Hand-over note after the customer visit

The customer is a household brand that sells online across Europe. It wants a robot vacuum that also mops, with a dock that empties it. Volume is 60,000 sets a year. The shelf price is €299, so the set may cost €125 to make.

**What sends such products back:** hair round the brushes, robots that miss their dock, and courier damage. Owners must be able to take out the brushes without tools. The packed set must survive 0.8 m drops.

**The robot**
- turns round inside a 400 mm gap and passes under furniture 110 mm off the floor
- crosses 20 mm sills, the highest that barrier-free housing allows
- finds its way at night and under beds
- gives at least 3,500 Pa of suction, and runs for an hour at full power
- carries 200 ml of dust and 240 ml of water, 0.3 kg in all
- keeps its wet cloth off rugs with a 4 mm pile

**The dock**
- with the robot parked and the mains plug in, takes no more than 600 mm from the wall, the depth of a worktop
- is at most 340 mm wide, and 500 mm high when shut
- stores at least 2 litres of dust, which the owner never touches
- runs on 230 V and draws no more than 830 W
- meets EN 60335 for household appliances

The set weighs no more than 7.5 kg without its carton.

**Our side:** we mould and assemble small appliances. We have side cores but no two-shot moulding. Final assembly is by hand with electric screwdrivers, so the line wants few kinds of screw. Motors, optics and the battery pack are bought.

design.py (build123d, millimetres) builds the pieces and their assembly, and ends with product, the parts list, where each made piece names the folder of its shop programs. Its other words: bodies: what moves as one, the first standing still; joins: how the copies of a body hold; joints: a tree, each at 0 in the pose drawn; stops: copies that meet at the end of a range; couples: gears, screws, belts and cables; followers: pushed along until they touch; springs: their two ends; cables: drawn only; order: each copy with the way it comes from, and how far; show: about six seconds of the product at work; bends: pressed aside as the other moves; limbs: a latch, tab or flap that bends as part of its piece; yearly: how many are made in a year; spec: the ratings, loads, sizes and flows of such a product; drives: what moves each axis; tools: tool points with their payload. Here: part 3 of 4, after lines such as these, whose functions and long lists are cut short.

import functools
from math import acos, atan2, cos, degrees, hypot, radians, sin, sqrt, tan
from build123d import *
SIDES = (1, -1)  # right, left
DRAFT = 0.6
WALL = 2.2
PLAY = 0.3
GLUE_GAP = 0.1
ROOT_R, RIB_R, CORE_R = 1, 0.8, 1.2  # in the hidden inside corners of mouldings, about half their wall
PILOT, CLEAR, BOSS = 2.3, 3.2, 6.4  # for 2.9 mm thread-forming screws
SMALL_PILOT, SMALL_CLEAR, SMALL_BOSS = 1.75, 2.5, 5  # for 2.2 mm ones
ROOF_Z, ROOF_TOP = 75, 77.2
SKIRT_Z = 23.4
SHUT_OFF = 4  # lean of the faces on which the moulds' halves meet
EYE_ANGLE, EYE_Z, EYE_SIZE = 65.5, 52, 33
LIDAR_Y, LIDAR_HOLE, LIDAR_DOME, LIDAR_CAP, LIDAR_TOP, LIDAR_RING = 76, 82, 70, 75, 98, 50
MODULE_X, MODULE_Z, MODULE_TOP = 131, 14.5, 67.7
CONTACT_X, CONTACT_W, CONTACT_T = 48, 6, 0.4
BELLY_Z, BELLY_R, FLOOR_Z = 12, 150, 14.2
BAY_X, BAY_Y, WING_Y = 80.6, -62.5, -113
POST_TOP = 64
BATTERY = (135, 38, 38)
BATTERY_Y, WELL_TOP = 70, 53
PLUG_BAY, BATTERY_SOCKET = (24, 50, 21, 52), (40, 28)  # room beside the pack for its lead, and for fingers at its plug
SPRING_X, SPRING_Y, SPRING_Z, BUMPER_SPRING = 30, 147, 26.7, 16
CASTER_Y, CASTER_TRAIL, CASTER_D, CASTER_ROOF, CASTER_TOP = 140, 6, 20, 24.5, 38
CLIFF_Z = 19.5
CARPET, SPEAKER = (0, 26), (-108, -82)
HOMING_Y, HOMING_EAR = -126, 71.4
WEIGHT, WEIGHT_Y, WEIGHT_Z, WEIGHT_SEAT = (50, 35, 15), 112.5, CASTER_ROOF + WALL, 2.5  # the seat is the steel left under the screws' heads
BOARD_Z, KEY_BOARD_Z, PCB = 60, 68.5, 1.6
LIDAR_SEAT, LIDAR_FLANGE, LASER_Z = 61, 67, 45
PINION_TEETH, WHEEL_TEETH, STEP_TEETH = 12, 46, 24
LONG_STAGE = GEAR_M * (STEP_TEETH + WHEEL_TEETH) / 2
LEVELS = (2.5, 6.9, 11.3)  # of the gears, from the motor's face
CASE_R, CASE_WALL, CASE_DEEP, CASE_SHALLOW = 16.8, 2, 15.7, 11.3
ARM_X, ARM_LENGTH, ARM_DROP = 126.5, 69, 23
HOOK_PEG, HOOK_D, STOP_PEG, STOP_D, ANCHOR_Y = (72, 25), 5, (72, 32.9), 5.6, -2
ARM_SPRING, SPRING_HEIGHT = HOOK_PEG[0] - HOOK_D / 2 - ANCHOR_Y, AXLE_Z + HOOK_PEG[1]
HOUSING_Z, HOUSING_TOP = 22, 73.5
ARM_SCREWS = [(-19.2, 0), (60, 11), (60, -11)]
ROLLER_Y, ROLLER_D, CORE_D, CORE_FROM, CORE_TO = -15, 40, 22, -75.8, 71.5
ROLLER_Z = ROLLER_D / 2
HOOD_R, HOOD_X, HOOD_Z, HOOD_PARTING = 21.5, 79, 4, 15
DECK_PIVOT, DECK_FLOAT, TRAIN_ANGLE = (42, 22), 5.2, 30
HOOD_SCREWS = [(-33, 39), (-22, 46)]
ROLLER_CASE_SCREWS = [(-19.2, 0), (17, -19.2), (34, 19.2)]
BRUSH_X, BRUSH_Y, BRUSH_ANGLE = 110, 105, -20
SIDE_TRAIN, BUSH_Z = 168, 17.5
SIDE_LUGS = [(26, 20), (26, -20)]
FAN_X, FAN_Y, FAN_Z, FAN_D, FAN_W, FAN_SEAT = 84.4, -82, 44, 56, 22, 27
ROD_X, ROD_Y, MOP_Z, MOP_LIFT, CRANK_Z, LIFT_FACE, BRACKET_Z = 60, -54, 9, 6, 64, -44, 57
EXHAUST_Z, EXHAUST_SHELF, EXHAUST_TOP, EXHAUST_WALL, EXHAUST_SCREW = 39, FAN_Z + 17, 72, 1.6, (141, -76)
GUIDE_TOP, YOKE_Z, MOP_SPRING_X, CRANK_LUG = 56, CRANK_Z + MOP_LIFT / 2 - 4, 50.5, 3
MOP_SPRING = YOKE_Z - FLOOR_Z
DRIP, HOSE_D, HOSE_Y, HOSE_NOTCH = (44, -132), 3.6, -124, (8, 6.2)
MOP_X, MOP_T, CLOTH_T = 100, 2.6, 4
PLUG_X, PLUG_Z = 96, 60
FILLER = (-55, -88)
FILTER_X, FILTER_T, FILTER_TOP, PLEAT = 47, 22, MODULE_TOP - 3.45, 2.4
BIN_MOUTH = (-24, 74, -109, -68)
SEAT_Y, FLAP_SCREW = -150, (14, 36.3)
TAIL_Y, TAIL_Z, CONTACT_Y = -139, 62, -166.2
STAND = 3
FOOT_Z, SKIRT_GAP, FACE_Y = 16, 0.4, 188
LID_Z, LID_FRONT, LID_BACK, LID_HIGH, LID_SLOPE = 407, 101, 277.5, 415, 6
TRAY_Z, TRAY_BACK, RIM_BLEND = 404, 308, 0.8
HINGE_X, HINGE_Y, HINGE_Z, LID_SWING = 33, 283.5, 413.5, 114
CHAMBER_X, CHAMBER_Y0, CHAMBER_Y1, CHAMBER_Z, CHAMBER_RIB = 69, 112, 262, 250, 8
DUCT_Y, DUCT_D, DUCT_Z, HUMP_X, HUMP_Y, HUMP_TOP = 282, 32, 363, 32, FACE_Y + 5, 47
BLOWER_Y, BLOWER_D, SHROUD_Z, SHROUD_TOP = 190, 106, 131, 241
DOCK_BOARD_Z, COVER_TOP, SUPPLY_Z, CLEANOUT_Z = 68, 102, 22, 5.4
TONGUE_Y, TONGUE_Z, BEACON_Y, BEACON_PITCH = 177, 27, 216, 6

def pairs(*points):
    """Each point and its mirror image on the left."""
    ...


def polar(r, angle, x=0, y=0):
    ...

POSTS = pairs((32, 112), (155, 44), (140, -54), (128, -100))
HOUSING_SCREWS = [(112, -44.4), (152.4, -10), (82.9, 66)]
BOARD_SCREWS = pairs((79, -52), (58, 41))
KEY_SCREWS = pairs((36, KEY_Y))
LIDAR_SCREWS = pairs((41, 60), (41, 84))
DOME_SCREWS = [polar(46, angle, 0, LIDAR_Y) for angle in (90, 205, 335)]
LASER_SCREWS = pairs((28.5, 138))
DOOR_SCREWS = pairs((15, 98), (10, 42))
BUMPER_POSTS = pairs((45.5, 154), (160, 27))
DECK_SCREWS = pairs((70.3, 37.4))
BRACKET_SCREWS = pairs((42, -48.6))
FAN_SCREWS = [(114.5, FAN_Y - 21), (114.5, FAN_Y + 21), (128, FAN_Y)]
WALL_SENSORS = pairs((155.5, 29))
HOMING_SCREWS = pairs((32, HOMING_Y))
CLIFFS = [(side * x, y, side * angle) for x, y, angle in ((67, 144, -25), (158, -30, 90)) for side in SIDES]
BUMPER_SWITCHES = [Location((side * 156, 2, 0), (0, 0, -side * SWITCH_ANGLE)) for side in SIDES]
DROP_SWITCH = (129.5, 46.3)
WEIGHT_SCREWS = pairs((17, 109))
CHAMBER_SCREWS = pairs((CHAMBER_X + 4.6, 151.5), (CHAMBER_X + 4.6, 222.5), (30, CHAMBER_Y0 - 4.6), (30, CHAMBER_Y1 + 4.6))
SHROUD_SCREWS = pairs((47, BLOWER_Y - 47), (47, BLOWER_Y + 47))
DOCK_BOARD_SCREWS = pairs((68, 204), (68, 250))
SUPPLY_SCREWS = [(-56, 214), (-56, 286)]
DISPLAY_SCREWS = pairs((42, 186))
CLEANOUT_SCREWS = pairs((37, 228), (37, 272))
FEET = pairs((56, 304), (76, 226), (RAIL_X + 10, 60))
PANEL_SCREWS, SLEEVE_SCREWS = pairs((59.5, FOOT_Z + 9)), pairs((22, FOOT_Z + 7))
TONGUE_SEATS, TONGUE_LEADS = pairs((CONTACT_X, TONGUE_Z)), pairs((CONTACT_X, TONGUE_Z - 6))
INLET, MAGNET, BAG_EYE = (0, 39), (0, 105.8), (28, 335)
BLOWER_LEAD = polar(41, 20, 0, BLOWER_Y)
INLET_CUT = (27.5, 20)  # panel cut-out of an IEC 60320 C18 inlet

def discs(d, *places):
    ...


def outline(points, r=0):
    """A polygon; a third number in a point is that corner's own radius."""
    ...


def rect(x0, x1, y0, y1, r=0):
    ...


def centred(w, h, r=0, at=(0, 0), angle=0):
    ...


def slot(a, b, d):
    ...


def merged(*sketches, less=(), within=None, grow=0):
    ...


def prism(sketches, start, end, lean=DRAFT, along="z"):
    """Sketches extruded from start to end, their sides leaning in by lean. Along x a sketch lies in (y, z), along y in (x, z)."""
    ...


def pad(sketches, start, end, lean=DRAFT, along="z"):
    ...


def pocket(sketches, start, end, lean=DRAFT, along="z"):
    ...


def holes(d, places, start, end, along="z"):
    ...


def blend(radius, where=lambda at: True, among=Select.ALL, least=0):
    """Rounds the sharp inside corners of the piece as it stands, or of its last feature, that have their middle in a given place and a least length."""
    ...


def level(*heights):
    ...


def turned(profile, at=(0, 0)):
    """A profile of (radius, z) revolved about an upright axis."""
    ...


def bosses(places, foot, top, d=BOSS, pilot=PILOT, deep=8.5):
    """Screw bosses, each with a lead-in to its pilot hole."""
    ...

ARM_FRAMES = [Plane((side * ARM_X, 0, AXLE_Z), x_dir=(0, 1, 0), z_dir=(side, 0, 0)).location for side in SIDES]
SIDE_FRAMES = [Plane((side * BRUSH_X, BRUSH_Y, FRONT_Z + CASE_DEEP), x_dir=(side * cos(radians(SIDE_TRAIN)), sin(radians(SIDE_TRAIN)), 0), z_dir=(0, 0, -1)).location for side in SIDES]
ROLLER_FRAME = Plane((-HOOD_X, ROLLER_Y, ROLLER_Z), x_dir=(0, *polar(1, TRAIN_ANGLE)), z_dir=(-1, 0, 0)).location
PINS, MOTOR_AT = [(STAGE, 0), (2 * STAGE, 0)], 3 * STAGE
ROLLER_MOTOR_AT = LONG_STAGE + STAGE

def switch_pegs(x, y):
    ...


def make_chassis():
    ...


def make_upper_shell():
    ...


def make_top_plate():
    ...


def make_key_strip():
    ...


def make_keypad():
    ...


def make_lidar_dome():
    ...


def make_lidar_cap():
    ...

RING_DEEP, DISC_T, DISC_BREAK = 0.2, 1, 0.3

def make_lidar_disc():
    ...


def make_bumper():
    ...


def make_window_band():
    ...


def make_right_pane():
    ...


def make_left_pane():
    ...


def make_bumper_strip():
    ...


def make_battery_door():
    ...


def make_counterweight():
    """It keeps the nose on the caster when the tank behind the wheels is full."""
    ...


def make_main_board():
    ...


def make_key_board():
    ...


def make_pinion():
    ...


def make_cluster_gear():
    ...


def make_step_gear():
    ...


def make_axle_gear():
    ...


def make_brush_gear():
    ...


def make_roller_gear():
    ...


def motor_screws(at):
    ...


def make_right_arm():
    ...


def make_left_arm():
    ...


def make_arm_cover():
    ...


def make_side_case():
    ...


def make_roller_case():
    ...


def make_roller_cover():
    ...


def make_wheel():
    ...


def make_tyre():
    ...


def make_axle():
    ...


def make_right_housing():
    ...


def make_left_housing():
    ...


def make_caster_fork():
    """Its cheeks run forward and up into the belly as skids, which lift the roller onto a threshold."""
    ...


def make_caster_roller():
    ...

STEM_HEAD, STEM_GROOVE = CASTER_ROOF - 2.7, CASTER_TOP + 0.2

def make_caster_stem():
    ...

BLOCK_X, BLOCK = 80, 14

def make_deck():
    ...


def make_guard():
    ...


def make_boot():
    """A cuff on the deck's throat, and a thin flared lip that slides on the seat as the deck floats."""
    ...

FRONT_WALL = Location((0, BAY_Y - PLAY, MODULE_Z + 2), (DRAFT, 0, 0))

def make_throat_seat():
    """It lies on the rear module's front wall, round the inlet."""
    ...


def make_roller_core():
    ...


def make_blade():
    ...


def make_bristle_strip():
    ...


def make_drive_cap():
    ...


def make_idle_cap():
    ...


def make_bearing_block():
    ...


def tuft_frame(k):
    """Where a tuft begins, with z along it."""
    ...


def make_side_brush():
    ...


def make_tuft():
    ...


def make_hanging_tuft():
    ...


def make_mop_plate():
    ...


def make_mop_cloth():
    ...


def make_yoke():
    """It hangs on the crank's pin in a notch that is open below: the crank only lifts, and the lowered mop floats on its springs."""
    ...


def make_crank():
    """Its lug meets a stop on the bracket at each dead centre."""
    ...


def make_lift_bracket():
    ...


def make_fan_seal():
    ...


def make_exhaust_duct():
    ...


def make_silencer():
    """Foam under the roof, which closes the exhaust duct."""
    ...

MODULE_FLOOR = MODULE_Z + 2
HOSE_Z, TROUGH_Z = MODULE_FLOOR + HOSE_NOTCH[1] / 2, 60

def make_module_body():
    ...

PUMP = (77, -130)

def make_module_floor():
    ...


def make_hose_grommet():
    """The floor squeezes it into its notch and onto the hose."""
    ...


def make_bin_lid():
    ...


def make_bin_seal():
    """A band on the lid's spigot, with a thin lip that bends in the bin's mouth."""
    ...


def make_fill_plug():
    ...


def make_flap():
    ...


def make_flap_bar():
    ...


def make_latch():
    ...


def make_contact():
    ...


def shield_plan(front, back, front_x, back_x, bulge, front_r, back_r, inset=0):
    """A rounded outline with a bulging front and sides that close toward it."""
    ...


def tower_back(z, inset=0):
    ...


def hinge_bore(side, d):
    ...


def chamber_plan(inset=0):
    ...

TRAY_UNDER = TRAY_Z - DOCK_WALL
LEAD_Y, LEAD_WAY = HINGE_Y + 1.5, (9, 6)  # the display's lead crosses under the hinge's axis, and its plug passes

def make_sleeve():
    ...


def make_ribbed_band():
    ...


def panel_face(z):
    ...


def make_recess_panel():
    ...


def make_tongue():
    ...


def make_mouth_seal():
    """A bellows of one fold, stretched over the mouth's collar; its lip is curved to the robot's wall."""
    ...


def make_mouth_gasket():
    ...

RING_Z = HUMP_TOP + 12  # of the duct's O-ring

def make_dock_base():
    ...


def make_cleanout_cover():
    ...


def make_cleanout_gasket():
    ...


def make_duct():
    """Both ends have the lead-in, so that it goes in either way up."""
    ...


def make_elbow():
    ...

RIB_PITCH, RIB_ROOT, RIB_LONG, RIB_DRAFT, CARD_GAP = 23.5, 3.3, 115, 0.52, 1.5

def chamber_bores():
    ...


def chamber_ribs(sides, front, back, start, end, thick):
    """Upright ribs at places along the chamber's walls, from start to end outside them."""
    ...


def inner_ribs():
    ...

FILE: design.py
def make_bag_chamber():
    z, top, at = CHAMBER_Z, TRAY_UNDER, (0, BLOWER_Y)
    with BuildPart() as part:
        pad(chamber_plan(), top, z)
        # ribs against the blower's suction, and a flange that is screwed to the tray on all four sides
        middle = (CHAMBER_Y0 + CHAMBER_Y1) / 2
        for rib in chamber_ribs([middle + RIB_PITCH * k for k in range(-2, 3)], (-40, -20, 0, 20, 40), (-20, 20), -4, CHAMBER_RIB, RIB_ROOT):
            pad(rib, top, top - RIB_LONG, RIB_DRAFT)
        ears = [rect(-CHAMBER_X - CHAMBER_RIB - 0.6, CHAMBER_X + CHAMBER_RIB + 0.6, middle - 52, middle + 52, 3), rect(-45, 45, CHAMBER_Y0 - CHAMBER_RIB - 0.6, CHAMBER_Y1 + CHAMBER_RIB + 0.6, 3)]
        pad(merged(chamber_plan(-1.6), *ears), top, top - 2.4, 0)
        blend(ROOT_R, lambda at: abs(at.X) < CHAMBER_X + CHAMBER_RIB - 1 and abs(at.Y - middle) < middle - CHAMBER_Y0 + CHAMBER_RIB - 1)
        bosses(CHAMBER_SCREWS, top - 10, top - 2.4, deep=1)
        pocket(chamber_plan(2.2), top, z + 2.4)
        # ribs from the floor, which also keep the bag off the walls
        within = prism(chamber_plan(1), top, z)[0]
        for rib in inner_ribs():
            add(prism(rib, z + 2, z + RIB_LONG, RIB_DRAFT)[0] & within)
        blend(ROOT_R, lambda at: at.Z < z + RIB_LONG + 1)
        holes(PILOT, CHAMBER_SCREWS, top, top - 10)
        # collar through the tray, on which the lid's seal lands
        pad(merged(chamber_plan(), less=[chamber_plan(2.2)]), top, TRAY_Z, 0)
        # grid, and the seat of the blower under it
        pocket([merged(rect(x - 2, x + 2, 0, 300), within=discs(62, at)) for x in range(-24, 25, 8)], z, z + 2.4, 0)
        pad(merged(discs(BLOWER_D + 14, at), less=[discs(BLOWER_D + 9.6, at)]), z, SHROUD_TOP)
        bosses(SHROUD_SCREWS, z, SHROUD_TOP, deep=8.6)
        blend(ROOT_R, level(z))
        add(chamber_bores(), mode=Mode.SUBTRACT)
    return part.part


BAG_WALL = Location((0, CHAMBER_Y1 - 2.2, TRAY_UNDER), (-DRAFT, 0, 0))
RAIL_LENGTH = 60


def rail_section():
    slot_y = -CARD_GAP - 2.1
    return outline([(44, 0), (37.3, 0), (37.3, slot_y), (33, slot_y), (33, slot_y - 1.6), (38.9, slot_y - 1.6), (38.9, -1.6), (44, -1.6)])


def make_bag_rail():
    with BuildPart() as part:
        pad(rail_section(), -RAIL_LENGTH / 2, RAIL_LENGTH / 2, 0)
    return part.part


def make_bag_gasket():
    """The rails press the bag's card onto it, round the spout."""
    with BuildPart() as part:
        pad(merged(discs(DUCT_D + 10), less=[discs(DUCT_D)]), 0, 2.2, 0)
    return part.part


def make_shroud():
    z, top, at = SHROUD_Z, SHROUD_TOP, (0, BLOWER_Y)
    with BuildPart() as part:
        pad(discs(BLOWER_D + 14, at), top, z)
        pad(merged(discs(BLOWER_D + 17, at), *(slot(at, screw, 10) for screw in SHROUD_SCREWS)), top, top - 2.4, 0)
        pocket(discs(BLOWER_D + 9, at), top, z + 2.6)
        pad(merged(discs(48.6, at), less=[discs(44, at)]), z + 2, z + 10)
        blend(ROOT_R)
        pocket([slot(polar(33, a, *at), polar(48, a, *at), 6) for a in range(0, 360, 20)], z, z + 2.6, 0)
        pocket(centred(16, 12, 3, BLOWER_LEAD, 20), z, z + 2.6, 0)  # the blower's plug passes here
        holes(CLEAR, SHROUD_SCREWS, top, top - 3)
    return part.part


def make_exhaust_filter():
    """Open-cell foam: it lies on the shroud's slots and catches the dust of the blower's brushes."""
    with BuildPart() as part:
        pad(merged(discs(BLOWER_D + 7.4, (0, BLOWER_Y)), less=[discs(49, (0, BLOWER_Y)), discs(6, BLOWER_LEAD)]), 0, 5, 0)
    return part.part


def make_blower_mount():
    with BuildPart() as part:
        add(turned([(8, 0), (22, 0), (22.1, 11), (15, 11), (14.9, 5), (8, 5)]))
    return part.part


def make_blower_seal():
    with BuildPart() as part:
        pad(merged(discs(BLOWER_D - 6), less=[discs(68)]), 0, 12, 0)
    return part.part


def make_blower_filter():
    with BuildPart() as part:
        pad(merged(chamber_plan(3.6), less=inner_ribs()), 0, 6, 0)
    return part.part


def lid_plan(inset=0):
    return shield_plan(LID_FRONT, LID_BACK, 77, 80, 7, 39, 43, inset)


LID_TOP = Location((0, LID_FRONT, LID_HIGH), (LID_SLOPE, 0, 0))


def over_lid(drop=0):
    """All above the lid's sloping top, lowered by drop."""
    return prism(rect(-120, 120, -40, 220), -drop, 60, 0)[0].moved(LID_TOP)


def lead_notch():
    return prism(centred(LEAD_WAY[0], 10, 1, (0, LID_BACK - 2.5)), LID_Z, LID_Z + 7, SHUT_OFF)


def make_lid():
    with BuildPart() as part:
        pad(lid_plan(0.3), LID_Z, 445, -DRAFT)
        add(over_lid(), mode=Mode.SUBTRACT)
        fillet(part.faces().sort_by(Axis.Z)[-1].edges(), RIM_BLEND)
        pocket(lid_plan(3.4), LID_Z + 2.2, 446, -DRAFT)
        # ribs against the blower's suction
        ribs = [rect(-90, 90, y - 0.7, y + 0.7) for y in range(128, 249, 24)] + [rect(x - 0.7, x + 0.7, 90, 290) for x in (-20, 20)]
        pad(merged(*ribs, within=lid_plan(2.5)), LID_Z + 2, LID_Z + 7)
        blend(0.6, lambda at: level(LID_Z + 2.2)(at) and at.Y > 128)
        add(prism(lid_plan(1.6), LID_Z, 446, -DRAFT)[0] & over_lid(2), mode=Mode.SUBTRACT)
        # knuckles, the display's bosses and the magnet's seat
        knuckle = outline([(LID_BACK - 2, HINGE_Z - 3.8), (HINGE_Y + 3.7, HINGE_Z - 3.8, 3.5), (HINGE_Y + 3.6, HINGE_Z + 3.8, 3.5), (LID_BACK - 2, HINGE_Z + 3.8)])
        for side in SIDES:
            pad(knuckle, side * HINGE_X - 2, side * HINGE_X + 2, 0, "x")
            add(hinge_bore(side, 3.15), mode=Mode.SUBTRACT)
        bosses(DISPLAY_SCREWS, LID_Z + 2, LID_Z + 8, SMALL_BOSS, SMALL_PILOT, 6)
        add(lead_notch(), mode=Mode.SUBTRACT)
        pad(discs(9, MAGNET), LID_Z + 2, LID_Z + 4.6)
        holes(6.1, [MAGNET], LID_Z, LID_Z + 3)
    return part.part


def make_lens():
    with BuildPart() as part:
        add((prism(lid_plan(1.8), LID_Z, 446, -DRAFT)[0] & over_lid(2)).moved(LID_TOP.inverse()))
        pocket(rect(-120, 120, -40, 220), 0, 60, 0)
    return part.part


def make_lid_seal():
    with BuildPart() as part:
        pad(merged(chamber_plan(-1.2), less=[chamber_plan(2.2)]), 0, 4, 0)
    return part.part


def make_dock_board():
    with BuildPart() as part:
        pad(rect(-74, 74, 198, 256, 2), 0, PCB, 0)
        holes(CLEAR, DOCK_BOARD_SCREWS, 0, PCB)
    return part.part


def cover_plan(inset=0):
    """Over the dock board and the supply."""
    left = [(-77.5, 295), (-77.5, 256), (-63, 256), (-63, 244), (-77.5, 244), (-77.5, 210), (-63, 210), (-63, 194.5)]
    return merged(outline([(63, 194.5), (63, 260), (-30, 260), (-30, 295), *left], 3), grow=-inset)


def cover_notches():
    """In the front the beacon's window and the ways of the contacts' leads, in the back those of the mains leads and the others."""
    z = DOCK_BOARD_Z + PCB
    front = [centred(41, 6, at=(0, 195))] + [centred(7, 6, at=(x, 195)) for x, _ in TONGUE_SEATS]
    return prism(front, z, z + 8, SHUT_OFF) + prism([centred(24, 6, at=(47.5, 259)), centred(18, 6, at=(-50, 294))], z, z + 24, SHUT_OFF)


def make_board_cover():
    """It keeps drips and the blower's air off the mains parts, and its baffles part the beacon into left, middle and right beams."""
    z, top = DOCK_BOARD_Z + PCB, COVER_TOP
    with BuildPart() as part:
        pad(cover_plan(), z, top)
        pad([slot((x, y), (0.88 * x, y), 8) for x, y in DOCK_BOARD_SCREWS], z, z + 1.6)
        pocket(cover_plan(1.8), z, top - 1.8)
        add(cover_notches(), mode=Mode.SUBTRACT)
        pad([rect(x - 0.85, x + 0.85, 195, BEACON_Y - 2) for x in (-BEACON_PITCH / 2, BEACON_PITCH / 2)], top - 1, z + 0.2)
        blend(ROOT_R, lambda at: at.Z > z + 16)
        holes(CLEAR, DOCK_BOARD_SCREWS, z, z + 1.6)
    return part.part


def make_display_board():
    with BuildPart() as part:
        pad(rect(-47, 47, 148, 224, 6), 0, PCB, 0)
        holes(2.7, DISPLAY_SCREWS, 0, PCB)
    return part.part




def screw(d, length, head, high):
    with BuildPart() as part:
        add(turned([(0, -length), (d / 10, -length), (d / 2, 0.8 * d - length), (d / 2, 0), (head / 2, 0), (head / 2, high * 0.55), (head / 3, high), (0, high)]))
        pocket(merged(centred(d, d / 4), centred(d / 4, d)), high, high * 0.4, 0)
    return part.part


def make_screw():
    return screw(2.9, 9.5, 5.5, 2.4)


def make_small_screw():
    return screw(2.2, 6.5, 4.2, 1.8)


def make_motor_screw():
    with BuildPart() as part:
        add(turned([(0, -5), (0.95, -5), (1.25, -4.7), (1.25, 0), (2.5, 0), (2.5, 0.9), (1.45, 2.1), (0, 2.1)]))
    return part.part


def make_tiny_screw():
    with BuildPart() as part:
        add(turned([(0, -4), (0.6, -4), (0.8, -3.8), (0.8, 0), (1.6, 0), (1.6, 0.6), (1, 1.3), (0, 1.3)]))
    return part.part


def make_flange_screw(length=6.5, flange=9):
    with BuildPart() as part:
        add(screw(2.9, length, 5.5, 2.4))
        pad(discs(flange), 0, 0.7, 0)
    return part.part


def tube(outer, inner, length):
    with BuildPart() as part:
        pad(discs(outer), 0, length, 0)
        holes(inner, [(0, 0)], 0, length)
    return part.part


def make_pin(d, length):
    with BuildPart() as part:
        add(turned([(0, 0), (0.4 * d, 0), (d / 2, d / 10), (d / 2, length - d / 10), (0.4 * d, length), (0, length)]))
    return part.part


def make_o_ring(bore, cord):
    with BuildPart() as part:
        Torus((bore + cord) / 2, cord / 2)
    return part.part


def make_clip():
    with BuildPart() as part:
        pad(merged(discs(7), less=[discs(3.2), outline([(0, 1.3), (4, 1.9), (4, -1.9), (0, -1.3)])]), 0, 0.6, 0)
    return part.part


def make_motor(d, length, encoder=False):
    with BuildPart() as part:
        add(turned([(0, -length), (d / 2 - 0.6, -length), (d / 2, 0.6 - length), (d / 2, -0.6), (d / 2 - 0.6, 0), (3.2, 0), (3.2, 1.7), (0, 1.7)]))
        if encoder:
            pad(discs(d - 1.6), -length, -length - 1.6, 0)
            pad(rect(-6, 6, 7, 10.5), -length - 1.6, -length - 5, 0)
            pad(rect(-6, 6, -7, -10.5), -length - 1.6, -length - 3, 0)
        holes(2.1, [(0, 0)], -length - 2, 2)
        holes(2.5, motor_screws(0), 0, -4.5)
    return part.part


def make_rotor(length, encoder=False):
    with BuildPart() as part:
        pad(discs(2), 0.5 - length, 6.8, 0)
        if encoder:
            pad(discs(2), 0.5 - length, -length - 2.2, 0)
            pad(discs(12), -length - 2.2, -length - 4.4, 0)
    return part.part


def make_lift_motor():
    with BuildPart() as part:
        pad(centred(12, 10), 0, -9, 0)
        pad(merged(discs(12), within=centred(12, 10)), -9, -24, 0)
        pad(discs(4), 0, 0.7, 0)
        holes(3.1, [(0, 0)], -5, 1)
        holes(1.6, pairs((4.5, 0)), 0, -2.8)
    return part.part


def make_lift_shaft():
    with BuildPart() as part:
        pad(discs(3), -4.8, 7, 0)
        pocket(rect(-2, 2, 1, 2), 2, 7, 0)
    return part.part


def make_fan():
    r, x, at = FAN_D / 2, FAN_X, (FAN_Y, FAN_Z)
    with BuildPart() as part:
        pad(merged(discs(FAN_D, at), rect(FAN_Y, FAN_Y + 24, FAN_Z + 13, FAN_Z + r)), x, x + FAN_W, 0, "x")
        pad(discs(30, at), x + FAN_W, x + FAN_W + 14, 0, "x")
        pad([slot((FAN_X + FAN_W + 6.8, FAN_Y), screw, 10) for screw in FAN_SCREWS], FAN_SEAT + 2, FAN_SEAT + 5, 0)
        holes(6.4, FAN_SCREWS, FAN_SEAT, FAN_SEAT + 5)
        pocket(merged(discs(FAN_D - 3, at), rect(FAN_Y, FAN_Y + 22.5, FAN_Z + 14.5, FAN_Z + r - 1.5)), x + 1.5, x + FAN_W - 1.5, 0, "x")
        pocket(rect(FAN_Y + 2, FAN_Y + 22, FAN_Z + 17, FAN_Z + r - 2), x + 10, x + FAN_W, 0, "x")
        holes(24, [at], x, x + 2, "x")
        holes(3.1, [at], x + 5, x + FAN_W + 10, "x")
    return part.part


def make_impeller(d, high, vanes, shaft, reach):
    with BuildPart() as part:
        pad(discs(d), 0, 1.2, 0)
        pad([centred(d * 0.28, 0.8, at=polar(d * 0.34, a), angle=a + 35) for a in (360 * k / vanes for k in range(vanes))], 1.2, high, 0)
        pad(discs(shaft), 4, -reach, 0)
    return part.part


def make_grommet():
    with BuildPart() as part:
        add(turned([(1.5, 0), (4.6, 0), (4.6, 2), (3.2, 2), (3.2, 5.3), (1.5, 5.3)]))
    return part.part


def make_lidar_base():
    with BuildPart() as part:
        pad(merged(discs(74, (0, LIDAR_Y)), slot((0, LIDAR_Y), (0, 116), 27)), 57, 64, 0)
        pad([slot((0, y), (x, y), 7) for x, y in LIDAR_SCREWS], LIDAR_SEAT, LIDAR_SEAT + 2, 0)
        pad(discs(24, (0, 117)), 57, 44, 0)
        pad(discs(50, (0, LIDAR_Y)), 64, 76, 0)
        holes(30.2, [(0, LIDAR_Y)], 66, 76)
        holes(SMALL_CLEAR, LIDAR_SCREWS, 50, 70)
    return part.part


def make_lidar_head():
    with BuildPart() as part:
        add(turned([(0, 66.2), (15, 66.2), (15, 76.5), (30, 76.5), (30, 91.5), (28.5, 93), (0, 93)]))
        pocket(discs(9, (-11, 86), (11, 86)), 31, 22, 0, "y")
    return part.part


def make_laser_unit():
    z = LASER_Z
    with BuildPart() as part:
        pad(outline([(-74, 134), (74, 134), (74, 142), (20, 158), (-20, 158), (-74, 142)], 2), z, z + 2.5, 0)
        pad([centred(10, 13, 1, (side * 66, 142), side * 12) for side in SIDES] + [centred(22, 14, 1, (0, 150))], z + 2.5, z + 13, 0)
        pad(discs(8, (0, EYE_Z)), 157, 161, 0, "y")
        holes(CLEAR, LASER_SCREWS, z, z + 3)
    return part.part


def make_block(w, d, h, r=1):
    with BuildPart() as part:
        pad(centred(w, d, r), 0, h, 0)
    return part.part


def make_cliff_sensor():
    with BuildPart() as part:
        pad(centred(20 - GLUE_GAP, 8 - GLUE_GAP), 0, 11, -DRAFT)
        holes(4, pairs((4.5, 0)), 0, 2)
    return part.part


def make_round(d, high):
    with BuildPart() as part:
        pad(discs(d), 0, high, 0)
    return part.part


def make_wall_sensor():
    with BuildPart() as part:
        pad(centred(12, 18, 1), 0, -2, 0)
        pad([rect(-6, 6, 4, 9), rect(-6, 6, -4, -9)], -2, -16, 0)
        holes(SMALL_CLEAR, [(0, 0)], -2, 0)
    return part.part


def make_homing_receiver():
    y, z = HOMING_Y, HOMING_EAR
    with BuildPart() as part:
        pad(centred(54, 10, 1, (0, y)), MODULE_TOP + 0.7, ROOF_Z - 0.1, 0)
        pad(slot(*HOMING_SCREWS, 6), z - 1.4, z, 0)
        pad(discs(4, *pairs((22, z + 0.2))), y - 5, y - 6.5, 0, "y")
        holes(SMALL_CLEAR, HOMING_SCREWS, z - 1.4, z)
    return part.part


def make_switch():
    with BuildPart() as part:
        pad(rect(-6.5, 6.5, 0, 7), 0, 6, 0)
        holes(2, switch_pegs(0, 0), 0, 6)
    return part.part


def make_switch_lever():
    with BuildPart() as part:
        pad(outline([(-6.3, 7), (-5, 7), (7, 11.3), (7, 11.5), (-5, 7.2), (-6.3, 7.2)]), 1, 5, 0)
    return part.part


def make_battery():
    long, wide, high = BATTERY
    with BuildPart() as part:
        pad(centred(wide, high, 9.5, (0, high / 2)), -long / 2, long / 2, 0, "x")
    return part.part


def make_pump():
    with BuildPart() as part:
        pad(centred(34, 12, 0.5), 0, 12, 0)
        pad(discs(2.6, (-3, 9), (3, 9)), -17, -21, 0, "x")
    return part.part


def make_filter():
    x0, x1, y0, y1 = BIN_MOUTH
    with BuildPart() as part:
        pad(rect(FILTER_X + 0.05, FILTER_X + FILTER_T - 0.05, y0 + PLAY, y1 - PLAY), MODULE_FLOOR, FILTER_TOP, 0)
        faces = ((FILTER_X, 1, y0 + 3.1), (FILTER_X + FILTER_T, -1, y0 + 3.1 + PLEAT / 2))
        pleats = [outline([(x, y - 0.9), (x + way * (FILTER_T - 2), y), (x, y + 0.9)]) for x, way, first in faces for y in (first + PLEAT * k for k in range(15))]
        pocket(pleats, MODULE_FLOOR + 2, FILTER_TOP - 2, 0)
        pad(centred(10, 14, 2, (FILTER_X, (y0 + y1) / 2)), FILTER_TOP - 1.6, FILTER_TOP, 0)  # pull tab
    return part.part


BLOWER_Z, BLOWER_HIGH = SHROUD_Z + 7.6, 103


def make_blower():
    r, top = BLOWER_D / 2, BLOWER_HIGH
    with BuildPart() as part:
        add(turned([(0, 0), (15, 0), (15, 7), (36, 9), (39, 14), (39, top - 40), (r, top - 34), (r, top - 4), (r - 4, top), (18, top), (18, top - 7), (r - 2, top - 7), (r - 2, top - 26), (4.1, top - 26), (4.1, 10), (0, 10)]))
        holes(7, [polar(46, 30 * k) for k in range(12)], top - 45, top - 25)
    return part.part


BAG_Z = CHAMBER_Z + 2.4 + 6


def make_bag():
    back = CHAMBER_Y1 - 2.6
    plan = lambda inset: rect(inset - 62.2, 62.2 - inset, CHAMBER_Y0 + 6.8 + inset, back - 7.2 - inset, 20 - inset)
    with BuildPart() as part:
        pad(plan(0), BAG_Z, TRAY_UNDER - 1, 0)
        pad(discs(36, (0, DUCT_Z)), back - 7.5, back - CARD_GAP - 1, 0, "y")
        add(prism(rect(-37.1, 37.1, -84, -4, 4), -CARD_GAP - 2, -CARD_GAP, 0, "y")[0].moved(BAG_WALL))
        pocket(plan(0.6), BAG_Z + 0.6, TRAY_UNDER - 1.6, 0)
        # the flap, as the air holds it open; it springs down over the hole
        pad(outline([(-18, back - 7.6), (18, back - 7.6), (18, back - 43.8, 17), (-18, back - 43.8, 17)]), DUCT_Z + 18, DUCT_Z + 18.5, 0)
        holes(30, [(0, DUCT_Z)], back - 9, back + 1, "y")
    return part.part


def make_supply():
    (x, y0), (_, y1) = SUPPLY_SCREWS
    with BuildPart() as part:
        pad(rect(x - 7, x + 20, y0 - 4, y1 + 4, 2), SUPPLY_Z, SUPPLY_Z + PCB, 0)
        pad(rect(x - 6, x + 19, y0 + 6, y1 - 6, 1), SUPPLY_Z + PCB, SUPPLY_Z + 24, 0)
        holes(CLEAR, SUPPLY_SCREWS, SUPPLY_Z, SUPPLY_Z + 3)
    return part.part


def make_inlet():
    with BuildPart() as part:
        pad(centred(30.5, 22.5, 2), 0, 2, 0)
        pad(centred(INLET_CUT[0] - 0.2, INLET_CUT[1] - 0.2, 2), 0, -16, 0)
        # a barbed tongue in each side
        pad([outline([(side * 13, -2.9), (side * 14.3, -2.9), (side * 13.6, -8), (side * 13, -8)]) for side in SIDES], -3, 3, 0, "y")
        pocket(merged(rect(-3.6, 3.6, -14, -2.3), less=[rect(-3, 3, -14, -2.9)]), -15, 15, 0, "x")
        mouth = outline([(-12.2, 8.2, 1), (12.2, 8.2, 1), (12.2, -3.5), (7.5, -8.2), (-7.5, -8.2), (-12.2, -3.5)])
        pocket(merged(mouth, less=[centred(2, 4, at=at) for at in pairs((7, 2))]), 2, -14.5, 0)
    return part.part


# Sockets on the boards: place and angle
SOCKETS = {
    "right wheel": (80, 20, 90), "right wall": (80, 5.5, 90), "right bumper": (80, -4.5, 90), "right cliff": (80, -14.5, 90), "fan": (80, -28, 90),
    "left wheel": (-80, 20, 90), "left wall": (-80, 5.5, 90), "left bumper": (-80, -4.5, 90), "left cliff": (-80, -14.5, 90), "speaker": (-80, -28, 90),
    "right front cliff": (25, 29, 0), "battery": (*BATTERY_SOCKET, 0), "right brush": (55, 29, 0), "carpet": (66, 28.5, 0),
    "left front cliff": (-25, 29, 0), "lidar": (-40, 29, 0), "left brush": (-53, 29, 0), "lasers": (-66, 28.5, 0),
    "module": (60, -33, 0), "lift": (26, -33, 0), "keys": (-26, -33, 0), "homing": (-43, -33, 0), "roller": (-60, -32, 0),
}
DOCK_SOCKETS = {"supply": (-64, 232, 90), "contacts": (-30, 204, 0), "display": (-48, 251, 0), "bag": (-28, 251, 0), "mains": (52, 247, 0), "supply mains": (52, 228, 0), "blower": (52, 210, 0)}
# Sockets that differ in their pins differ in series or in the count of ways, so that no lead fits where it does harm. Those not named here are JST PH.
SERIES = {"battery": "XH", "fan": "XH", "roller": "XH", "right bumper": "ZH", "left bumper": "ZH", "carpet": "ZH", "homing": "ZH", "speaker": "GH upright", "lift": "GH upright", "keys": "GH upright", "supply": "XH"}
SOCKET_HIGH = {"PH": 6, "XH": 6, "ZH": 4.5, "GH upright": 4}
KEY_SOCKET, DISPLAY_SOCKET = (-26, -12, 0), (-30, 220, 180)

ROBOT = Pos(0, 0, STAND)
DOWN, TO_RIGHT, TO_LEFT, TO_FRONT, TO_REAR = Rot(180, 0, 0), Rot(0, 90, 0), Rot(0, -90, 0), Rot(-90, 0, 0), Rot(90, 0, 0)
ARMS, BRUSH_CASES, DECK_CASE = [ROBOT * f for f in ARM_FRAMES], [ROBOT * f for f in SIDE_FRAMES], ROBOT * ROLLER_FRAME
ROLLER = ROBOT * Pos(0, ROLLER_Y, ROLLER_Z)
BRUSH_TURNS = (0, 2 * 360 / WHEEL_TEETH)  # the left brush stands two teeth on
BRUSHES = [ROBOT * Location((side * BRUSH_X, BRUSH_Y, 0), (0, 0, angle + turn)) for side, angle, turn in zip(SIDES, (BRUSH_ANGLE, BRUSH_ANGLE - 2 * SIDE_TRAIN + 180), BRUSH_TURNS)]
LIFT = ROBOT * Pos(0, LIFT_FACE, CRANK_Z) * TO_REAR
BUMPER_SWITCH_PLACES = [ROBOT * frame * Pos(0, 0, SKIRT_Z + 3) * Rot(0, 180 * (side > 0), 0) * Pos(0, 0, -3) for side, frame in zip(SIDES, BUMPER_SWITCHES)]
DROP_SWITCH_PLACES = [ROBOT * Pos(x, y, HOUSING_TOP - 5) * Rot(0, 180 * (x > 0), 0) * Pos(0, 0, -3) for x, y in pairs(DROP_SWITCH)]
TONGUES = [Plane((x, TONGUE_Y, z), x_dir=(0, 0, 1), z_dir=(0, -1, 0)).location for x, z in TONGUE_SEATS]


def on_robot(places, z, turn=Rot()):
    return [ROBOT * Pos(x, y, z) * turn for x, y in places]


def on_dock(places, z, turn=Rot()):
    return [Pos(x, y, z) * turn for x, y in places]


def in_cases(frames, places, z, turn=Rot()):
    return [frame * Pos(x, y, z) * turn for frame in frames for x, y in places]


if __name__ == "__main__":
    usual_screw, small_screw, motor_screw, flange_screw = make_screw(), make_small_screw(), make_motor_screw(), make_flange_screw()
    pinion, cluster_gear, gear_pin, switch, lever = make_pinion(), make_cluster_gear(), make_pin(2, 18), make_switch(), make_switch_lever()
    many = lambda places, piece: [place * piece for place in places]
    assembly = Compound(children=[
        Pos() * make_dock_base(),  # Dock base-1
        Pos() * make_cleanout_cover(),  # Cleanout cover-1
        Pos(0, 0, CLEANOUT_Z) * make_cleanout_gasket(),  # Cleanout gasket-1
        Location((0, HUMP_Y, FOOT_Z - 4), (-DRAFT, 0, 0)) * Pos(0, 0, 4 - FOOT_Z) * TO_REAR * make_mouth_gasket(),  # Mouth gasket-1
        Pos(0, DUCT_Y, RING_Z) * make_o_ring(DUCT_D, 2),  # Duct ring-1
        *many(on_dock(CLEANOUT_SCREWS, CLEANOUT_Z - 2, DOWN), usual_screw),  # Cleanout screw
        *many(on_dock(FEET, 3), Pos() * turned([(0, 0), (5, 0), (4.2, -3), (0, -3)])),  # Foot
        Pos() * make_supply(),  # Power supply-1
        *many(on_dock(SUPPLY_SCREWS, SUPPLY_Z + PCB), usual_screw),  # Supply screw
        Pos(0, 0, DOCK_BOARD_Z) * make_dock_board(),  # Dock board-1
        Pos() * make_board_cover(),  # Board cover-1
        *many(on_dock(DOCK_BOARD_SCREWS, DOCK_BOARD_Z + PCB + 1.6), usual_screw),  # Dock board screw
        Pos() * make_recess_panel(),  # Recess panel-1
        *many([Pos(x, panel_face(z), z) * TO_REAR for x, z in PANEL_SCREWS], usual_screw),  # Panel screw
        Pos() * make_mouth_seal(),  # Mouth seal-1
        *many(TONGUES, make_tongue()),  # Dock contact spring
        *many([t * Pos(0, 0, CONTACT_T) for t in TONGUES], small_screw),  # Dock contact screw
        Pos() * make_sleeve(),  # Sleeve-1
        Pos() * make_ribbed_band(),  # Ribbed band-1
        *many([Pos(x, tower_back(z), z) * TO_FRONT for x, z in SLEEVE_SCREWS], usual_screw),  # Sleeve screw
        Pos(INLET[0], tower_back(INLET[1] - 11.25), INLET[1]) * TO_FRONT * make_inlet(),  # Mains inlet-1
        Pos() * make_bag_chamber(),  # Bag chamber-1
        *many(on_dock(CHAMBER_SCREWS, TRAY_Z), usual_screw),  # Chamber screw
        Pos(0, DUCT_Y, DUCT_Z) * make_elbow(),  # Duct elbow-1
        Pos(0, DUCT_Y, 0) * make_duct(),  # Duct-1
        Pos(BAG_EYE[0], CHAMBER_Y1 - 2.6, BAG_EYE[1]) * TO_FRONT * make_round(5.8, 10),  # Bag sensor-1
        Pos() * make_shroud(),  # Blower shroud-1
        *many(on_dock(SHROUD_SCREWS, SHROUD_TOP - 2.4, DOWN), usual_screw),  # Shroud screw
        Pos(0, BLOWER_Y, SHROUD_Z + 2.6) * make_blower_mount(),  # Blower mount-1
        Pos(0, 0, SHROUD_Z + 2.6) * make_exhaust_filter(),  # Exhaust filter-1
        Pos(0, BLOWER_Y, BLOWER_Z) * make_blower(),  # Blower-1
        Pos(0, BLOWER_Y, BLOWER_Z + BLOWER_HIGH - 22) * make_impeller(96, 13, 9, 8, 68),  # Blower rotor-1
        Pos(0, BLOWER_Y, CHAMBER_Z - 12) * make_blower_seal(),  # Blower seal-1
        Pos(0, 0, CHAMBER_Z + 2.4) * make_blower_filter(),  # Blower filter-1
        *many([BAG_WALL * Pos(0, 0, -45) * Rot(0, turn, 0) for turn in (0, 180)], make_bag_rail()),  # Bag rail
        BAG_WALL * Pos(0, 0, DUCT_Z - TRAY_UNDER) * TO_REAR * make_bag_gasket(),  # Bag gasket-1
        Pos() * make_bag(),  # Dust bag-1
        Pos() * make_lid(),  # Lid-1
        LID_TOP * make_lens(),  # Lid lens-1
        Pos(0, 0, LID_Z - 4) * make_lid_seal(),  # Lid seal-1
        Pos(0, 0, LID_Z + 8) * make_display_board(),  # Display board-1
        *many(on_dock(DISPLAY_SCREWS, LID_Z + 8 + PCB), small_screw),  # Display screw
        *many([Pos(*MAGNET, z) for z in (LID_Z - 3, LID_Z)], make_round(6, 3)),  # Magnet
        *many([Pos(side * HINGE_X - 6, HINGE_Y, HINGE_Z) * TO_RIGHT for side in SIDES], make_pin(3, 12)),  # Hinge pin
        ROBOT * make_chassis(),  # Chassis-1
        ROBOT * make_upper_shell(),  # Upper shell-1
        *many(on_robot(POSTS, POST_TOP - 2, DOWN), usual_screw),  # Shell screw
        ROBOT * make_top_plate(),  # Top plate-1
        ROBOT * make_key_strip(),  # Key strip-1
        ROBOT * make_keypad(),  # Keypad-1
        ROBOT * Pos(0, 0, KEY_BOARD_Z) * make_key_board(),  # Key board-1
        *many(on_robot(KEY_SCREWS, KEY_BOARD_Z, DOWN), small_screw),  # Key board screw
        ROBOT * make_lidar_dome(),  # Lidar dome-1
        *many(on_robot(DOME_SCREWS, LIDAR_FLANGE, DOWN), small_screw),  # Dome screw
        ROBOT * Pos(0, LIDAR_Y) * make_lidar_cap(),  # Lidar cap-1
        ROBOT * Pos(0, LIDAR_Y, LIDAR_TOP - DISC_T) * make_lidar_disc(),  # Lidar disc-1
        ROBOT * make_lidar_base(),  # Lidar base-1
        ROBOT * Pos(0, LIDAR_Y) * make_lidar_head(),  # Lidar head-1
        *many(on_robot(LIDAR_SCREWS, LIDAR_SEAT + 2), small_screw),  # Lidar screw
        ROBOT * make_laser_unit(),  # Line laser unit-1
        *many(on_robot(LASER_SCREWS, LASER_Z + 2.5), usual_screw),  # Laser screw
        *many(on_robot(WALL_SENSORS, POST_TOP), make_wall_sensor()),  # Wall sensor
        *many(on_robot(WALL_SENSORS, POST_TOP - 2, DOWN), small_screw),  # Wall sensor screw
        ROBOT * make_homing_receiver(),  # Homing receiver-1
        *many(on_robot(HOMING_SCREWS, HOMING_EAR - 1.4, DOWN), small_screw),  # Homing screw
        *many([ROBOT * Location((x, y, CLIFF_Z), (0, 0, angle)) for x, y, angle in CLIFFS], make_cliff_sensor()),  # Cliff sensor
        ROBOT * Pos(*CARPET, FLOOR_Z) * make_round(15.8, 9),  # Carpet sensor-1
        ROBOT * Pos(*SPEAKER, FLOOR_Z) * make_round(28, 7),  # Speaker-1
        ROBOT * Pos(0, 0, BOARD_Z) * make_main_board(),  # Main board-1
        *many(on_robot(BOARD_SCREWS, BOARD_Z + PCB), usual_screw),  # Board screw
        ROBOT * Pos(0, BATTERY_Y, FLOOR_Z + 0.6) * make_battery(),  # Battery-1
        ROBOT * Pos(0, 0, WEIGHT_Z) * make_counterweight(),  # Counterweight-1
        *many(on_robot(WEIGHT_SCREWS, WEIGHT_Z + WEIGHT_SEAT), usual_screw),  # Counterweight screw
        ROBOT * make_battery_door(),  # Battery door-1
        *many(on_robot(DOOR_SCREWS, BELLY_Z, DOWN), usual_screw),  # Door screw
        ROBOT * make_bumper(),  # Bumper-1
        ROBOT * make_window_band(),  # Window band-1
        ROBOT * make_right_pane(),  # Right pane-1
        ROBOT * make_left_pane(),  # Left pane-1
        ROBOT * make_bumper_strip(),  # Bumper strip-1
        *many(on_robot(BUMPER_POSTS, SKIRT_Z + PLAY), make_flange_screw(flange=12)),  # Bumper screw
        *many(on_robot(pairs((SPRING_X, SPRING_Y)), SPRING_Z, TO_FRONT), tube(6, 5.2, BUMPER_SPRING)),  # Bumper spring
        *many(BUMPER_SWITCH_PLACES, switch),  # Bumper switch
        *many(BUMPER_SWITCH_PLACES, lever),  # Bumper switch lever

        ROBOT * make_right_housing(),  # Right wheel housing-1
        ROBOT * make_left_housing(),  # Left wheel housing-1
        *many(on_robot(pairs(*HOUSING_SCREWS), HOUSING_Z - 2, DOWN), usual_screw),  # Housing screw
        *many(DROP_SWITCH_PLACES, switch),  # Drop switch
        *many(DROP_SWITCH_PLACES, lever),  # Drop switch lever
        ARMS[0] * make_right_arm(),  # Right arm-1
        ARMS[1] * make_left_arm(),  # Left arm-1
        *many(ARMS, make_arm_cover()),  # Arm cover
        *many(in_cases(ARMS, ARM_SCREWS, CASE_DEEP + 2), small_screw),  # Arm cover screw
        *many(in_cases(ARMS, [(ARM_LENGTH, 0)], -5.5), make_pin(4, 28)),  # Arm pivot
        *many(on_robot(pairs((135.25, ANCHOR_Y)), SPRING_HEIGHT, TO_FRONT), tube(7.5, 5.3, ARM_SPRING)),  # Arm spring
        *many(in_cases(ARMS, [(MOTOR_AT, 0)], 0), make_motor(24.4, 31, True)),  # Wheel motor
        *many(in_cases(ARMS, [(MOTOR_AT, 0)], 0), make_rotor(31, True)),  # Wheel rotor
        *many(in_cases(ARMS, motor_screws(MOTOR_AT), CASE_WALL), motor_screw),  # Wheel motor screw
        *many(in_cases(ARMS + BRUSH_CASES, [(MOTOR_AT, 0)], 2.3) + [DECK_CASE * Pos(ROLLER_MOTOR_AT, 0, 2.3)], pinion),  # Pinion
        *many([frame * Pos(*at, z) for frame in ARMS + BRUSH_CASES for at, z in zip(PINS[::-1], LEVELS)], cluster_gear),  # Cluster gear
        *many(in_cases(ARMS + BRUSH_CASES, PINS, 0.7), gear_pin),  # Gear pin
        *many(in_cases(ARMS, [(0, 0)], LEVELS[2]), make_axle_gear()),  # Axle gear
        *many(ARMS, make_axle()),  # Axle
        *many(in_cases(ARMS, [(0, 0)], -10), tube(11, 7.3, 5)),  # Wheel bearing outer
        *many(in_cases(ARMS, [(0, 0)], -10), tube(6.9, 5, 5)),  # Wheel bearing inner
        *many(ARMS, make_wheel()),  # Wheel
        *many(ARMS, make_tyre()),  # Tyre
        ROBOT * Pos(0, CASTER_Y) * make_caster_fork(),  # Caster fork-1
        ROBOT * Pos(0, CASTER_Y) * make_caster_stem(),  # Caster stem-1
        ROBOT * Pos(0, CASTER_Y, STEM_GROOVE) * make_clip(),  # Caster clip-1
        ROBOT * Pos(0, CASTER_Y - CASTER_TRAIL, CASTER_D / 2) * TO_RIGHT * make_caster_roller(),  # Caster roller-1
        ROBOT * Pos(-10, CASTER_Y - CASTER_TRAIL, CASTER_D / 2) * TO_RIGHT * make_pin(2, 20),  # Caster pin-1
        ROBOT * make_deck(),  # Roller deck-1
        ROBOT * make_guard(),  # Roller guard-1
        ROBOT * make_boot(),  # Throat boot-1
        *many([ROBOT * Pos(side * 69.2, *DECK_PIVOT) * Rot(0, side * 90, 0) for side in SIDES], make_pin(3, 12)),  # Deck pivot
        *many(on_robot(DECK_SCREWS, DECK_PIVOT[1] + 1.7), flange_screw),  # Deck screw
        DECK_CASE * make_roller_case(),  # Roller gear case-1
        *many([ROBOT * Pos(-HOOD_X - CASE_WALL, *at) * TO_LEFT for at in HOOD_SCREWS], small_screw),  # Roller case screw
        DECK_CASE * make_roller_cover(),  # Roller gear cover-1
        *many(in_cases([DECK_CASE], ROLLER_CASE_SCREWS, CASE_SHALLOW + 2), small_screw),  # Roller cover screw
        DECK_CASE * Pos(ROLLER_MOTOR_AT, 0) * make_motor(27.7, 38),  # Roller motor-1
        DECK_CASE * Pos(ROLLER_MOTOR_AT, 0) * make_rotor(38),  # Roller rotor-1
        *many(in_cases([DECK_CASE], motor_screws(ROLLER_MOTOR_AT), CASE_WALL), motor_screw),  # Roller motor screw
        DECK_CASE * Pos(LONG_STAGE, 0, LEVELS[0]) * make_step_gear(),  # Step gear-1
        DECK_CASE * Pos(LONG_STAGE, 0, 0.9) * make_pin(2, 12),  # Step gear pin-1
        DECK_CASE * make_roller_gear(),  # Roller gear-1
        DECK_CASE * Pos(0, 0, -HOOD_X - CORE_FROM) * make_drive_cap(),  # Roller drive cap-1
        DECK_CASE * Pos(0, 0, -HOOD_X) * DOWN * make_roller_core(),  # Roller core-1
        *many([DECK_CASE * Pos(0, 0, -HOOD_X) * Rot(0, 0, 120 * k - 90) * TO_RIGHT for k in range(3)], make_blade()),  # Roller blade
        *many([DECK_CASE * Pos(0, 0, -HOOD_X) * Rot(0, 0, 120 * k - 30) * TO_RIGHT for k in range(3)], make_bristle_strip()),  # Bristle strip
        DECK_CASE * Pos(0, 0, -HOOD_X - CORE_TO) * DOWN * make_idle_cap(),  # Roller idle cap-1
        ROLLER * Pos(BLOCK_X + 4 - 18, 0, 0) * TO_RIGHT * make_pin(3, 18),  # Roller pin-1
        ROLLER * Pos(BLOCK_X, 0, 0) * TO_RIGHT * tube(4.3, 3, 3),  # Roller bearing inner-1
        ROLLER * Pos(BLOCK_X, 0, 0) * TO_RIGHT * tube(7, 4.6, 3),  # Roller bearing outer-1
        ROLLER * Pos(BLOCK_X, 0, 0) * TO_RIGHT * make_bearing_block(),  # Bearing block-1
        *many(BRUSH_CASES, make_side_case()),  # Side gear case
        *many(in_cases(BRUSH_CASES, SIDE_LUGS, CASE_DEEP + WALL), usual_screw),  # Side case screw
        *many(in_cases(BRUSH_CASES, [(MOTOR_AT, 0)], 0), make_motor(32, 19.5)),  # Brush motor
        *many(in_cases(BRUSH_CASES, [(MOTOR_AT, 0)], 0), make_rotor(19.5)),  # Brush rotor
        *many(in_cases(BRUSH_CASES, motor_screws(MOTOR_AT), CASE_WALL), motor_screw),  # Brush motor screw
        *many(on_robot(pairs((BRUSH_X, BRUSH_Y)), BUSH_Z), tube(10, 7, 4)),  # Brush bush
        *many([frame * Rot(0, 0, -turn) for frame, turn in zip(BRUSH_CASES, BRUSH_TURNS)], make_brush_gear()),  # Brush gear
        *many(BRUSHES, make_side_brush()),  # Side brush
        *many([brush * tuft_frame(k) for brush in BRUSHES for k in (1, 2)], make_tuft()),  # Bristle tuft
        *many([brush * tuft_frame(0) for brush in BRUSHES], make_hanging_tuft()),  # Hanging tuft
        ROBOT * make_fan(),  # Fan-1
        ROBOT * Pos(FAN_X + FAN_W - 3, FAN_Y, FAN_Z) * TO_LEFT * make_impeller(46, 15, 9, 3, 12.5),  # Fan impeller-1
        ROBOT * Pos(FAN_X, FAN_Y, FAN_Z) * TO_LEFT * make_fan_seal(),  # Fan seal-1
        ROBOT * make_exhaust_duct(),  # Exhaust duct-1
        ROBOT * Pos(*EXHAUST_SCREW, EXHAUST_Z + EXHAUST_WALL) * usual_screw,  # Exhaust screw-1
        ROBOT * Pos(0, 0, ROOF_Z - 4) * make_silencer(),  # Silencer-1
        *many(on_robot(FAN_SCREWS, FAN_SEAT), make_grommet()),  # Fan grommet
        *many(on_robot(FAN_SCREWS, FAN_SEAT + 5.3), make_flange_screw(13)),  # Fan screw
        ROBOT * make_lift_bracket(),  # Lift bracket-1
        *many(on_robot(BRACKET_SCREWS, BRACKET_Z + 2), usual_screw),  # Bracket screw
        LIFT * make_lift_motor(),  # Lift motor-1
        LIFT * make_lift_shaft(),  # Lift shaft-1
        *many(in_cases([LIFT], pairs((4.5, 0)), 2), make_tiny_screw()),  # Lift motor screw
        LIFT * make_crank(),  # Lift crank-1
        ROBOT * make_yoke(),  # Lift yoke-1
        *many(on_robot(pairs((ROD_X, ROD_Y)), MOP_Z + 1.5), make_pin(4, 60)),  # Lift rod
        *many(on_robot(pairs((MOP_SPRING_X, ROD_Y)), FLOOR_Z), tube(5, 4, MOP_SPRING)),  # Mop spring
        ROBOT * make_mop_plate(),  # Mop plate-1
        ROBOT * Pos(0, 0, MOP_Z - CLOTH_T) * make_mop_cloth(),  # Mop cloth-1
        ROBOT * make_module_body(),  # Module body-1
        ROBOT * FRONT_WALL * make_throat_seat(),  # Throat seat-1
        ROBOT * make_module_floor(),  # Module floor-1
        *many(on_robot(pairs((29.3, HOSE_Y)), HOSE_Z, TO_RIGHT * Rot(0, 0, 90)), make_hose_grommet()),  # Hose grommet
        ROBOT * make_bin_lid(),  # Bin lid-1
        ROBOT * Pos(0, 0, MODULE_TOP - 3.4) * make_bin_seal(),  # Bin lid seal-1
        ROBOT * make_filter(),  # HEPA filter-1
        ROBOT * Pos(*FILLER, MODULE_TOP) * make_fill_plug(),  # Fill plug-1
        ROBOT * Pos(*PUMP, MODULE_FLOOR) * make_pump(),  # Pump-1
        ROBOT * Pos(0, SEAT_Y) * TO_REAR * make_flap(),  # Emptying flap-1
        ROBOT * Pos(0, SEAT_Y - 1.5) * TO_REAR * make_flap_bar(),  # Flap bar-1
        *many([ROBOT * Pos(x, SEAT_Y - 2, z) * TO_REAR for x, z in pairs(FLAP_SCREW)], small_screw),  # Flap screw
        ROBOT * make_latch(),  # Latch-1
        *many(on_robot(pairs((CONTACT_X, TAIL_Y)), TAIL_Z, Rot(0, 0, -90)), make_contact()),  # Charging contact
        *many(on_robot(pairs((CONTACT_X, TAIL_Y)), TAIL_Z + CONTACT_T), small_screw),  # Contact screw
        ROBOT * Pos(PLUG_X, WING_Y - 0.2, PLUG_Z) * TO_REAR * make_block(16, 6, 6),  # Module plug-1
        ROBOT * Pos(PLUG_X, WING_Y - 0.2, PLUG_Z) * TO_FRONT * make_block(16.05, 6, 6),  # Module socket-1
    ])


def made(name, material, finish, folder=None, **more):
    return {name: {"folder": folder or name.lower().replace(" ", "_"), "material": material, "finish": finish, **more}}


def bought(what, *names, **more):
    return {name: {"bought": what, **more} for name in names}


def knurled_pin(d, length, *names, ends="one end"):
    return bought(f"pin {d} x {length}, knurled at {ends}", *names, material="stainless steel 304", finish="stainless steel", grams=round(0.0062 * d * d * length, 1))


def copies(name, count, first=1):
    return [f"{name}-{k}" for k in range(first, first + count)]


def one(*names):
    return [f"{name}-1" for name in names]


def at_robot(x, y, z):
    return [x, y, z + STAND]


def put(names, way=None, travel=30, **more):
    return {"put": [names] if isinstance(names, str) else names, **({"from": list(way), "travel": travel} if way else {}), **more}


def group(name, *steps):
    return {"group": name, "steps": list(steps)}


def hinge(name, on, at, axis, **more):
    return {"name": name, "type": "hinge", "on": on, "moves": name, "at": list(at), "axis": list(axis), **more}


def lead(d, colour, body, *points, lift=STAND):
    """A cable through points; a name among them is the body that the next ones lie on."""
    stops = []
    for point in points:
        if isinstance(point, str):
            body = point
        else:
            stops.append((body, Vector(point) + Vector(0, 0, lift)))
    ways = [((p - stops[max(k - 1, 0)][1]) / max((p - stops[max(k - 1, 0)][1]).length, 1) + (stops[min(k + 1, len(stops) - 1)][1] - p) / max((stops[min(k + 1, len(stops) - 1)][1] - p).length, 1)).normalized() for k, (_, p) in enumerate(stops)]
    return {"d": d, "finish": colour, "through": [[on, list(p), list(way)] for (on, p), way in zip(stops, ways)]}


def twin(d, colour, body, start, *points, lift=STAND):
    """A lead of width d with its black return beside it; the two part at the terminals."""
    pins = start if isinstance(start, list) else None
    path, wires = lead(d, colour, body, pins[0] if pins else start, *points, lift=lift)["through"], []
    across, sides = Vector(1, 1, 0), []
    for k, (_, _, way) in enumerate(path):
        across = (across - Vector(way) * across.dot(Vector(way))).normalized()
        sides.append(across * (0.31 * d if 0 < k < len(path) - 1 else d / 2 + 0.8))
    for sign, finish in zip(SIDES, (colour, "black plastic")):
        wires.append({"d": d / 2, "finish": finish, "through": [[on, list(Vector(p) + side * sign), way] for (on, p, way), side in zip(path, sides)]})
    for wire, pin in zip(wires, pins or []):
        wire["through"][0][1] = at_robot(*pin)
    return wires


def socket(name, *pins):
    """Pins of a socket on the main board, by their distances from its middle."""
    x, y, angle = SOCKETS[name]
    return [(*polar(pin, angle, x, y), BOARD_Z + PCB + SOCKET_HIGH[SERIES.get(name, "PH")]) for pin in pins]


def dock_socket(name):
    return (*DOCK_SOCKETS[name][:2], DOCK_BOARD_Z + PCB + (10 if DOCK_SOCKETS[name][0] > 0 else 6))


UP, BELOW, FRONT, REAR, RIGHT, LEFT = (0, 0, 1), (0, 0, -1), (0, 1, 0), (0, -1, 0), (1, 0, 0), (-1, 0, 0)
GREY, DARK, BLACK, GLOSS, WHITE = "#55565a plastic", "#3a3a3c plastic", "#1c1c1d plastic", "#0c0c0d plastic", "#ece9df plastic"
POM = "acetal (POM)"
MOTOR_THREADS = [{"male": False, "d": 2.5, "pitch": 0.45, "from": [x, y, 0], "to": [x, y, -4.5]} for x, y in motor_screws(0)]
cutting = lambda length: [{"male": True, "d": 2.9, "pitch": -1.3, "from": [0, 0, 0], "to": [0, 0, -length]}]
REDUCTION = WHEEL_TEETH / PINION_TEETH

# The lidar dome, the window band, the panes, the latch and the recess panel are of a PC that passes infrared light.
pieces = {
    **made("Dock base", "ABS V0", DARK), **made("Sleeve", "ABS V0", DARK), **made("Ribbed band", "ABS V0", BLACK), **made("Recess panel", "PC V0", GLOSS),
    **made("Cleanout cover", "PC", "clear"), **made("Mouth seal", "silicone", "black rubber"), **made("Bag chamber", "ABS V0", BLACK), **made("Blower shroud", "PP V0", BLACK),
    **made("Bag rail", "ABS", BLACK), **made("Duct", "PVC", "grey plastic"), **made("Duct elbow", "ABS", BLACK), **made("Blower mount", "rubber EPDM", "black rubber"),
    **made("Mouth gasket", "foam", "black foam"), **made("Cleanout gasket", "foam", "black foam"), **made("Blower seal", "foam", "black foam"), **made("Blower filter", "foam", "grey foam"), **made("Lid seal", "foam", "black foam"),
    **made("Board cover", "ABS V0", BLACK), **made("Exhaust filter", "foam", "grey foam"), **made("Bag gasket", "foam", "black foam"),
    **made("Lid", "ABS", "#77787b paint"), **made("Lid lens", "PC", "#47484b plastic"), **made("Dock contact spring", "phosphor bronze", "nickel", flexible=True),
    **made("Dock board", "FR4", "green"), **made("Display board", "FR4", "green"), **made("Main board", "FR4", "green"), **made("Key board", "FR4", "green"),
    **made("Chassis", "ABS", BLACK), **made("Upper shell", "ABS", GREY), **made("Top plate", "ABS", "#7d7d7e plastic"), **made("Key strip", "PC", DARK), **made("Keypad", "silicone", "#333335 rubber"),
    **made("Lidar dome", "PC", GLOSS), **made("Lidar cap", "PC", BLACK), **made("Lidar disc", "aluminium 5052-H32", "aluminium"),
    **made("Bumper", "ABS", GREY), **made("Bumper strip", "ABS", BLACK), **made("Window band", "PC", "#252527 plastic"), **made("Right pane", "PC", "#252527 plastic"), **made("Left pane", "PC", "#252527 plastic"),
    **made("Bumper spring", "stainless steel 304", "stainless steel"), **made("Arm spring", "stainless steel 304", "stainless steel"), **made("Battery door", "ABS", BLACK), **made("Counterweight", "mild steel S235", "zinc steel"),
    **made("Right wheel housing", "ABS", DARK), **made("Left wheel housing", "ABS", DARK), **made("Right arm", "ABS", GREY), **made("Left arm", "ABS", GREY), **made("Arm cover", POM, GREY),
    **made("Pinion", "PA6", WHITE), **made("Cluster gear", "PA6-GF30", WHITE), **made("Step gear", POM, WHITE), **made("Axle gear", "PA6-GF30", WHITE), **made("Brush gear", POM, WHITE), **made("Roller gear", POM, WHITE),
    **made("Axle", "cold-heading steel C10C", "zinc steel"), **made("Wheel", "ABS", DARK), **made("Tyre", "TPE", "black rubber"),
    **made("Caster fork", "PA6", BLACK), **made("Caster roller", POM, WHITE), **made("Caster stem", "cold-heading steel C10C", "zinc steel"),
    **made("Roller deck", "ABS", GREY), **made("Roller guard", "ABS", GREY), **made("Throat boot", "silicone", "black rubber"), **made("Roller gear case", "PA6", GREY), **made("Roller gear cover", "PA6", GREY),
    **made("Roller core", "ABS", "#d8621c plastic"), **made("Roller blade", "rubber NBR", "#d8621c rubber"), **made("Roller drive cap", POM, WHITE), **made("Roller idle cap", POM, WHITE), **made("Bearing block", POM, DARK),
    **made("Side gear case", "PA6", GREY), **made("Side brush", "TPU", BLACK), **made("Fan seal", "foam", "black foam"), **made("Silencer", "foam", "grey foam"),
    **made("Exhaust duct", "ABS", GREY), **made("Throat seat", "ABS", BLACK), **made("Mop spring", "stainless steel 304", "stainless steel"),
    **made("Lift bracket", "ABS", GREY), **made("Lift crank", POM, WHITE), **made("Lift yoke", "PA6", WHITE), **made("Mop plate", "PC", DARK), **made("Mop cloth", "felt", "grey felt"),
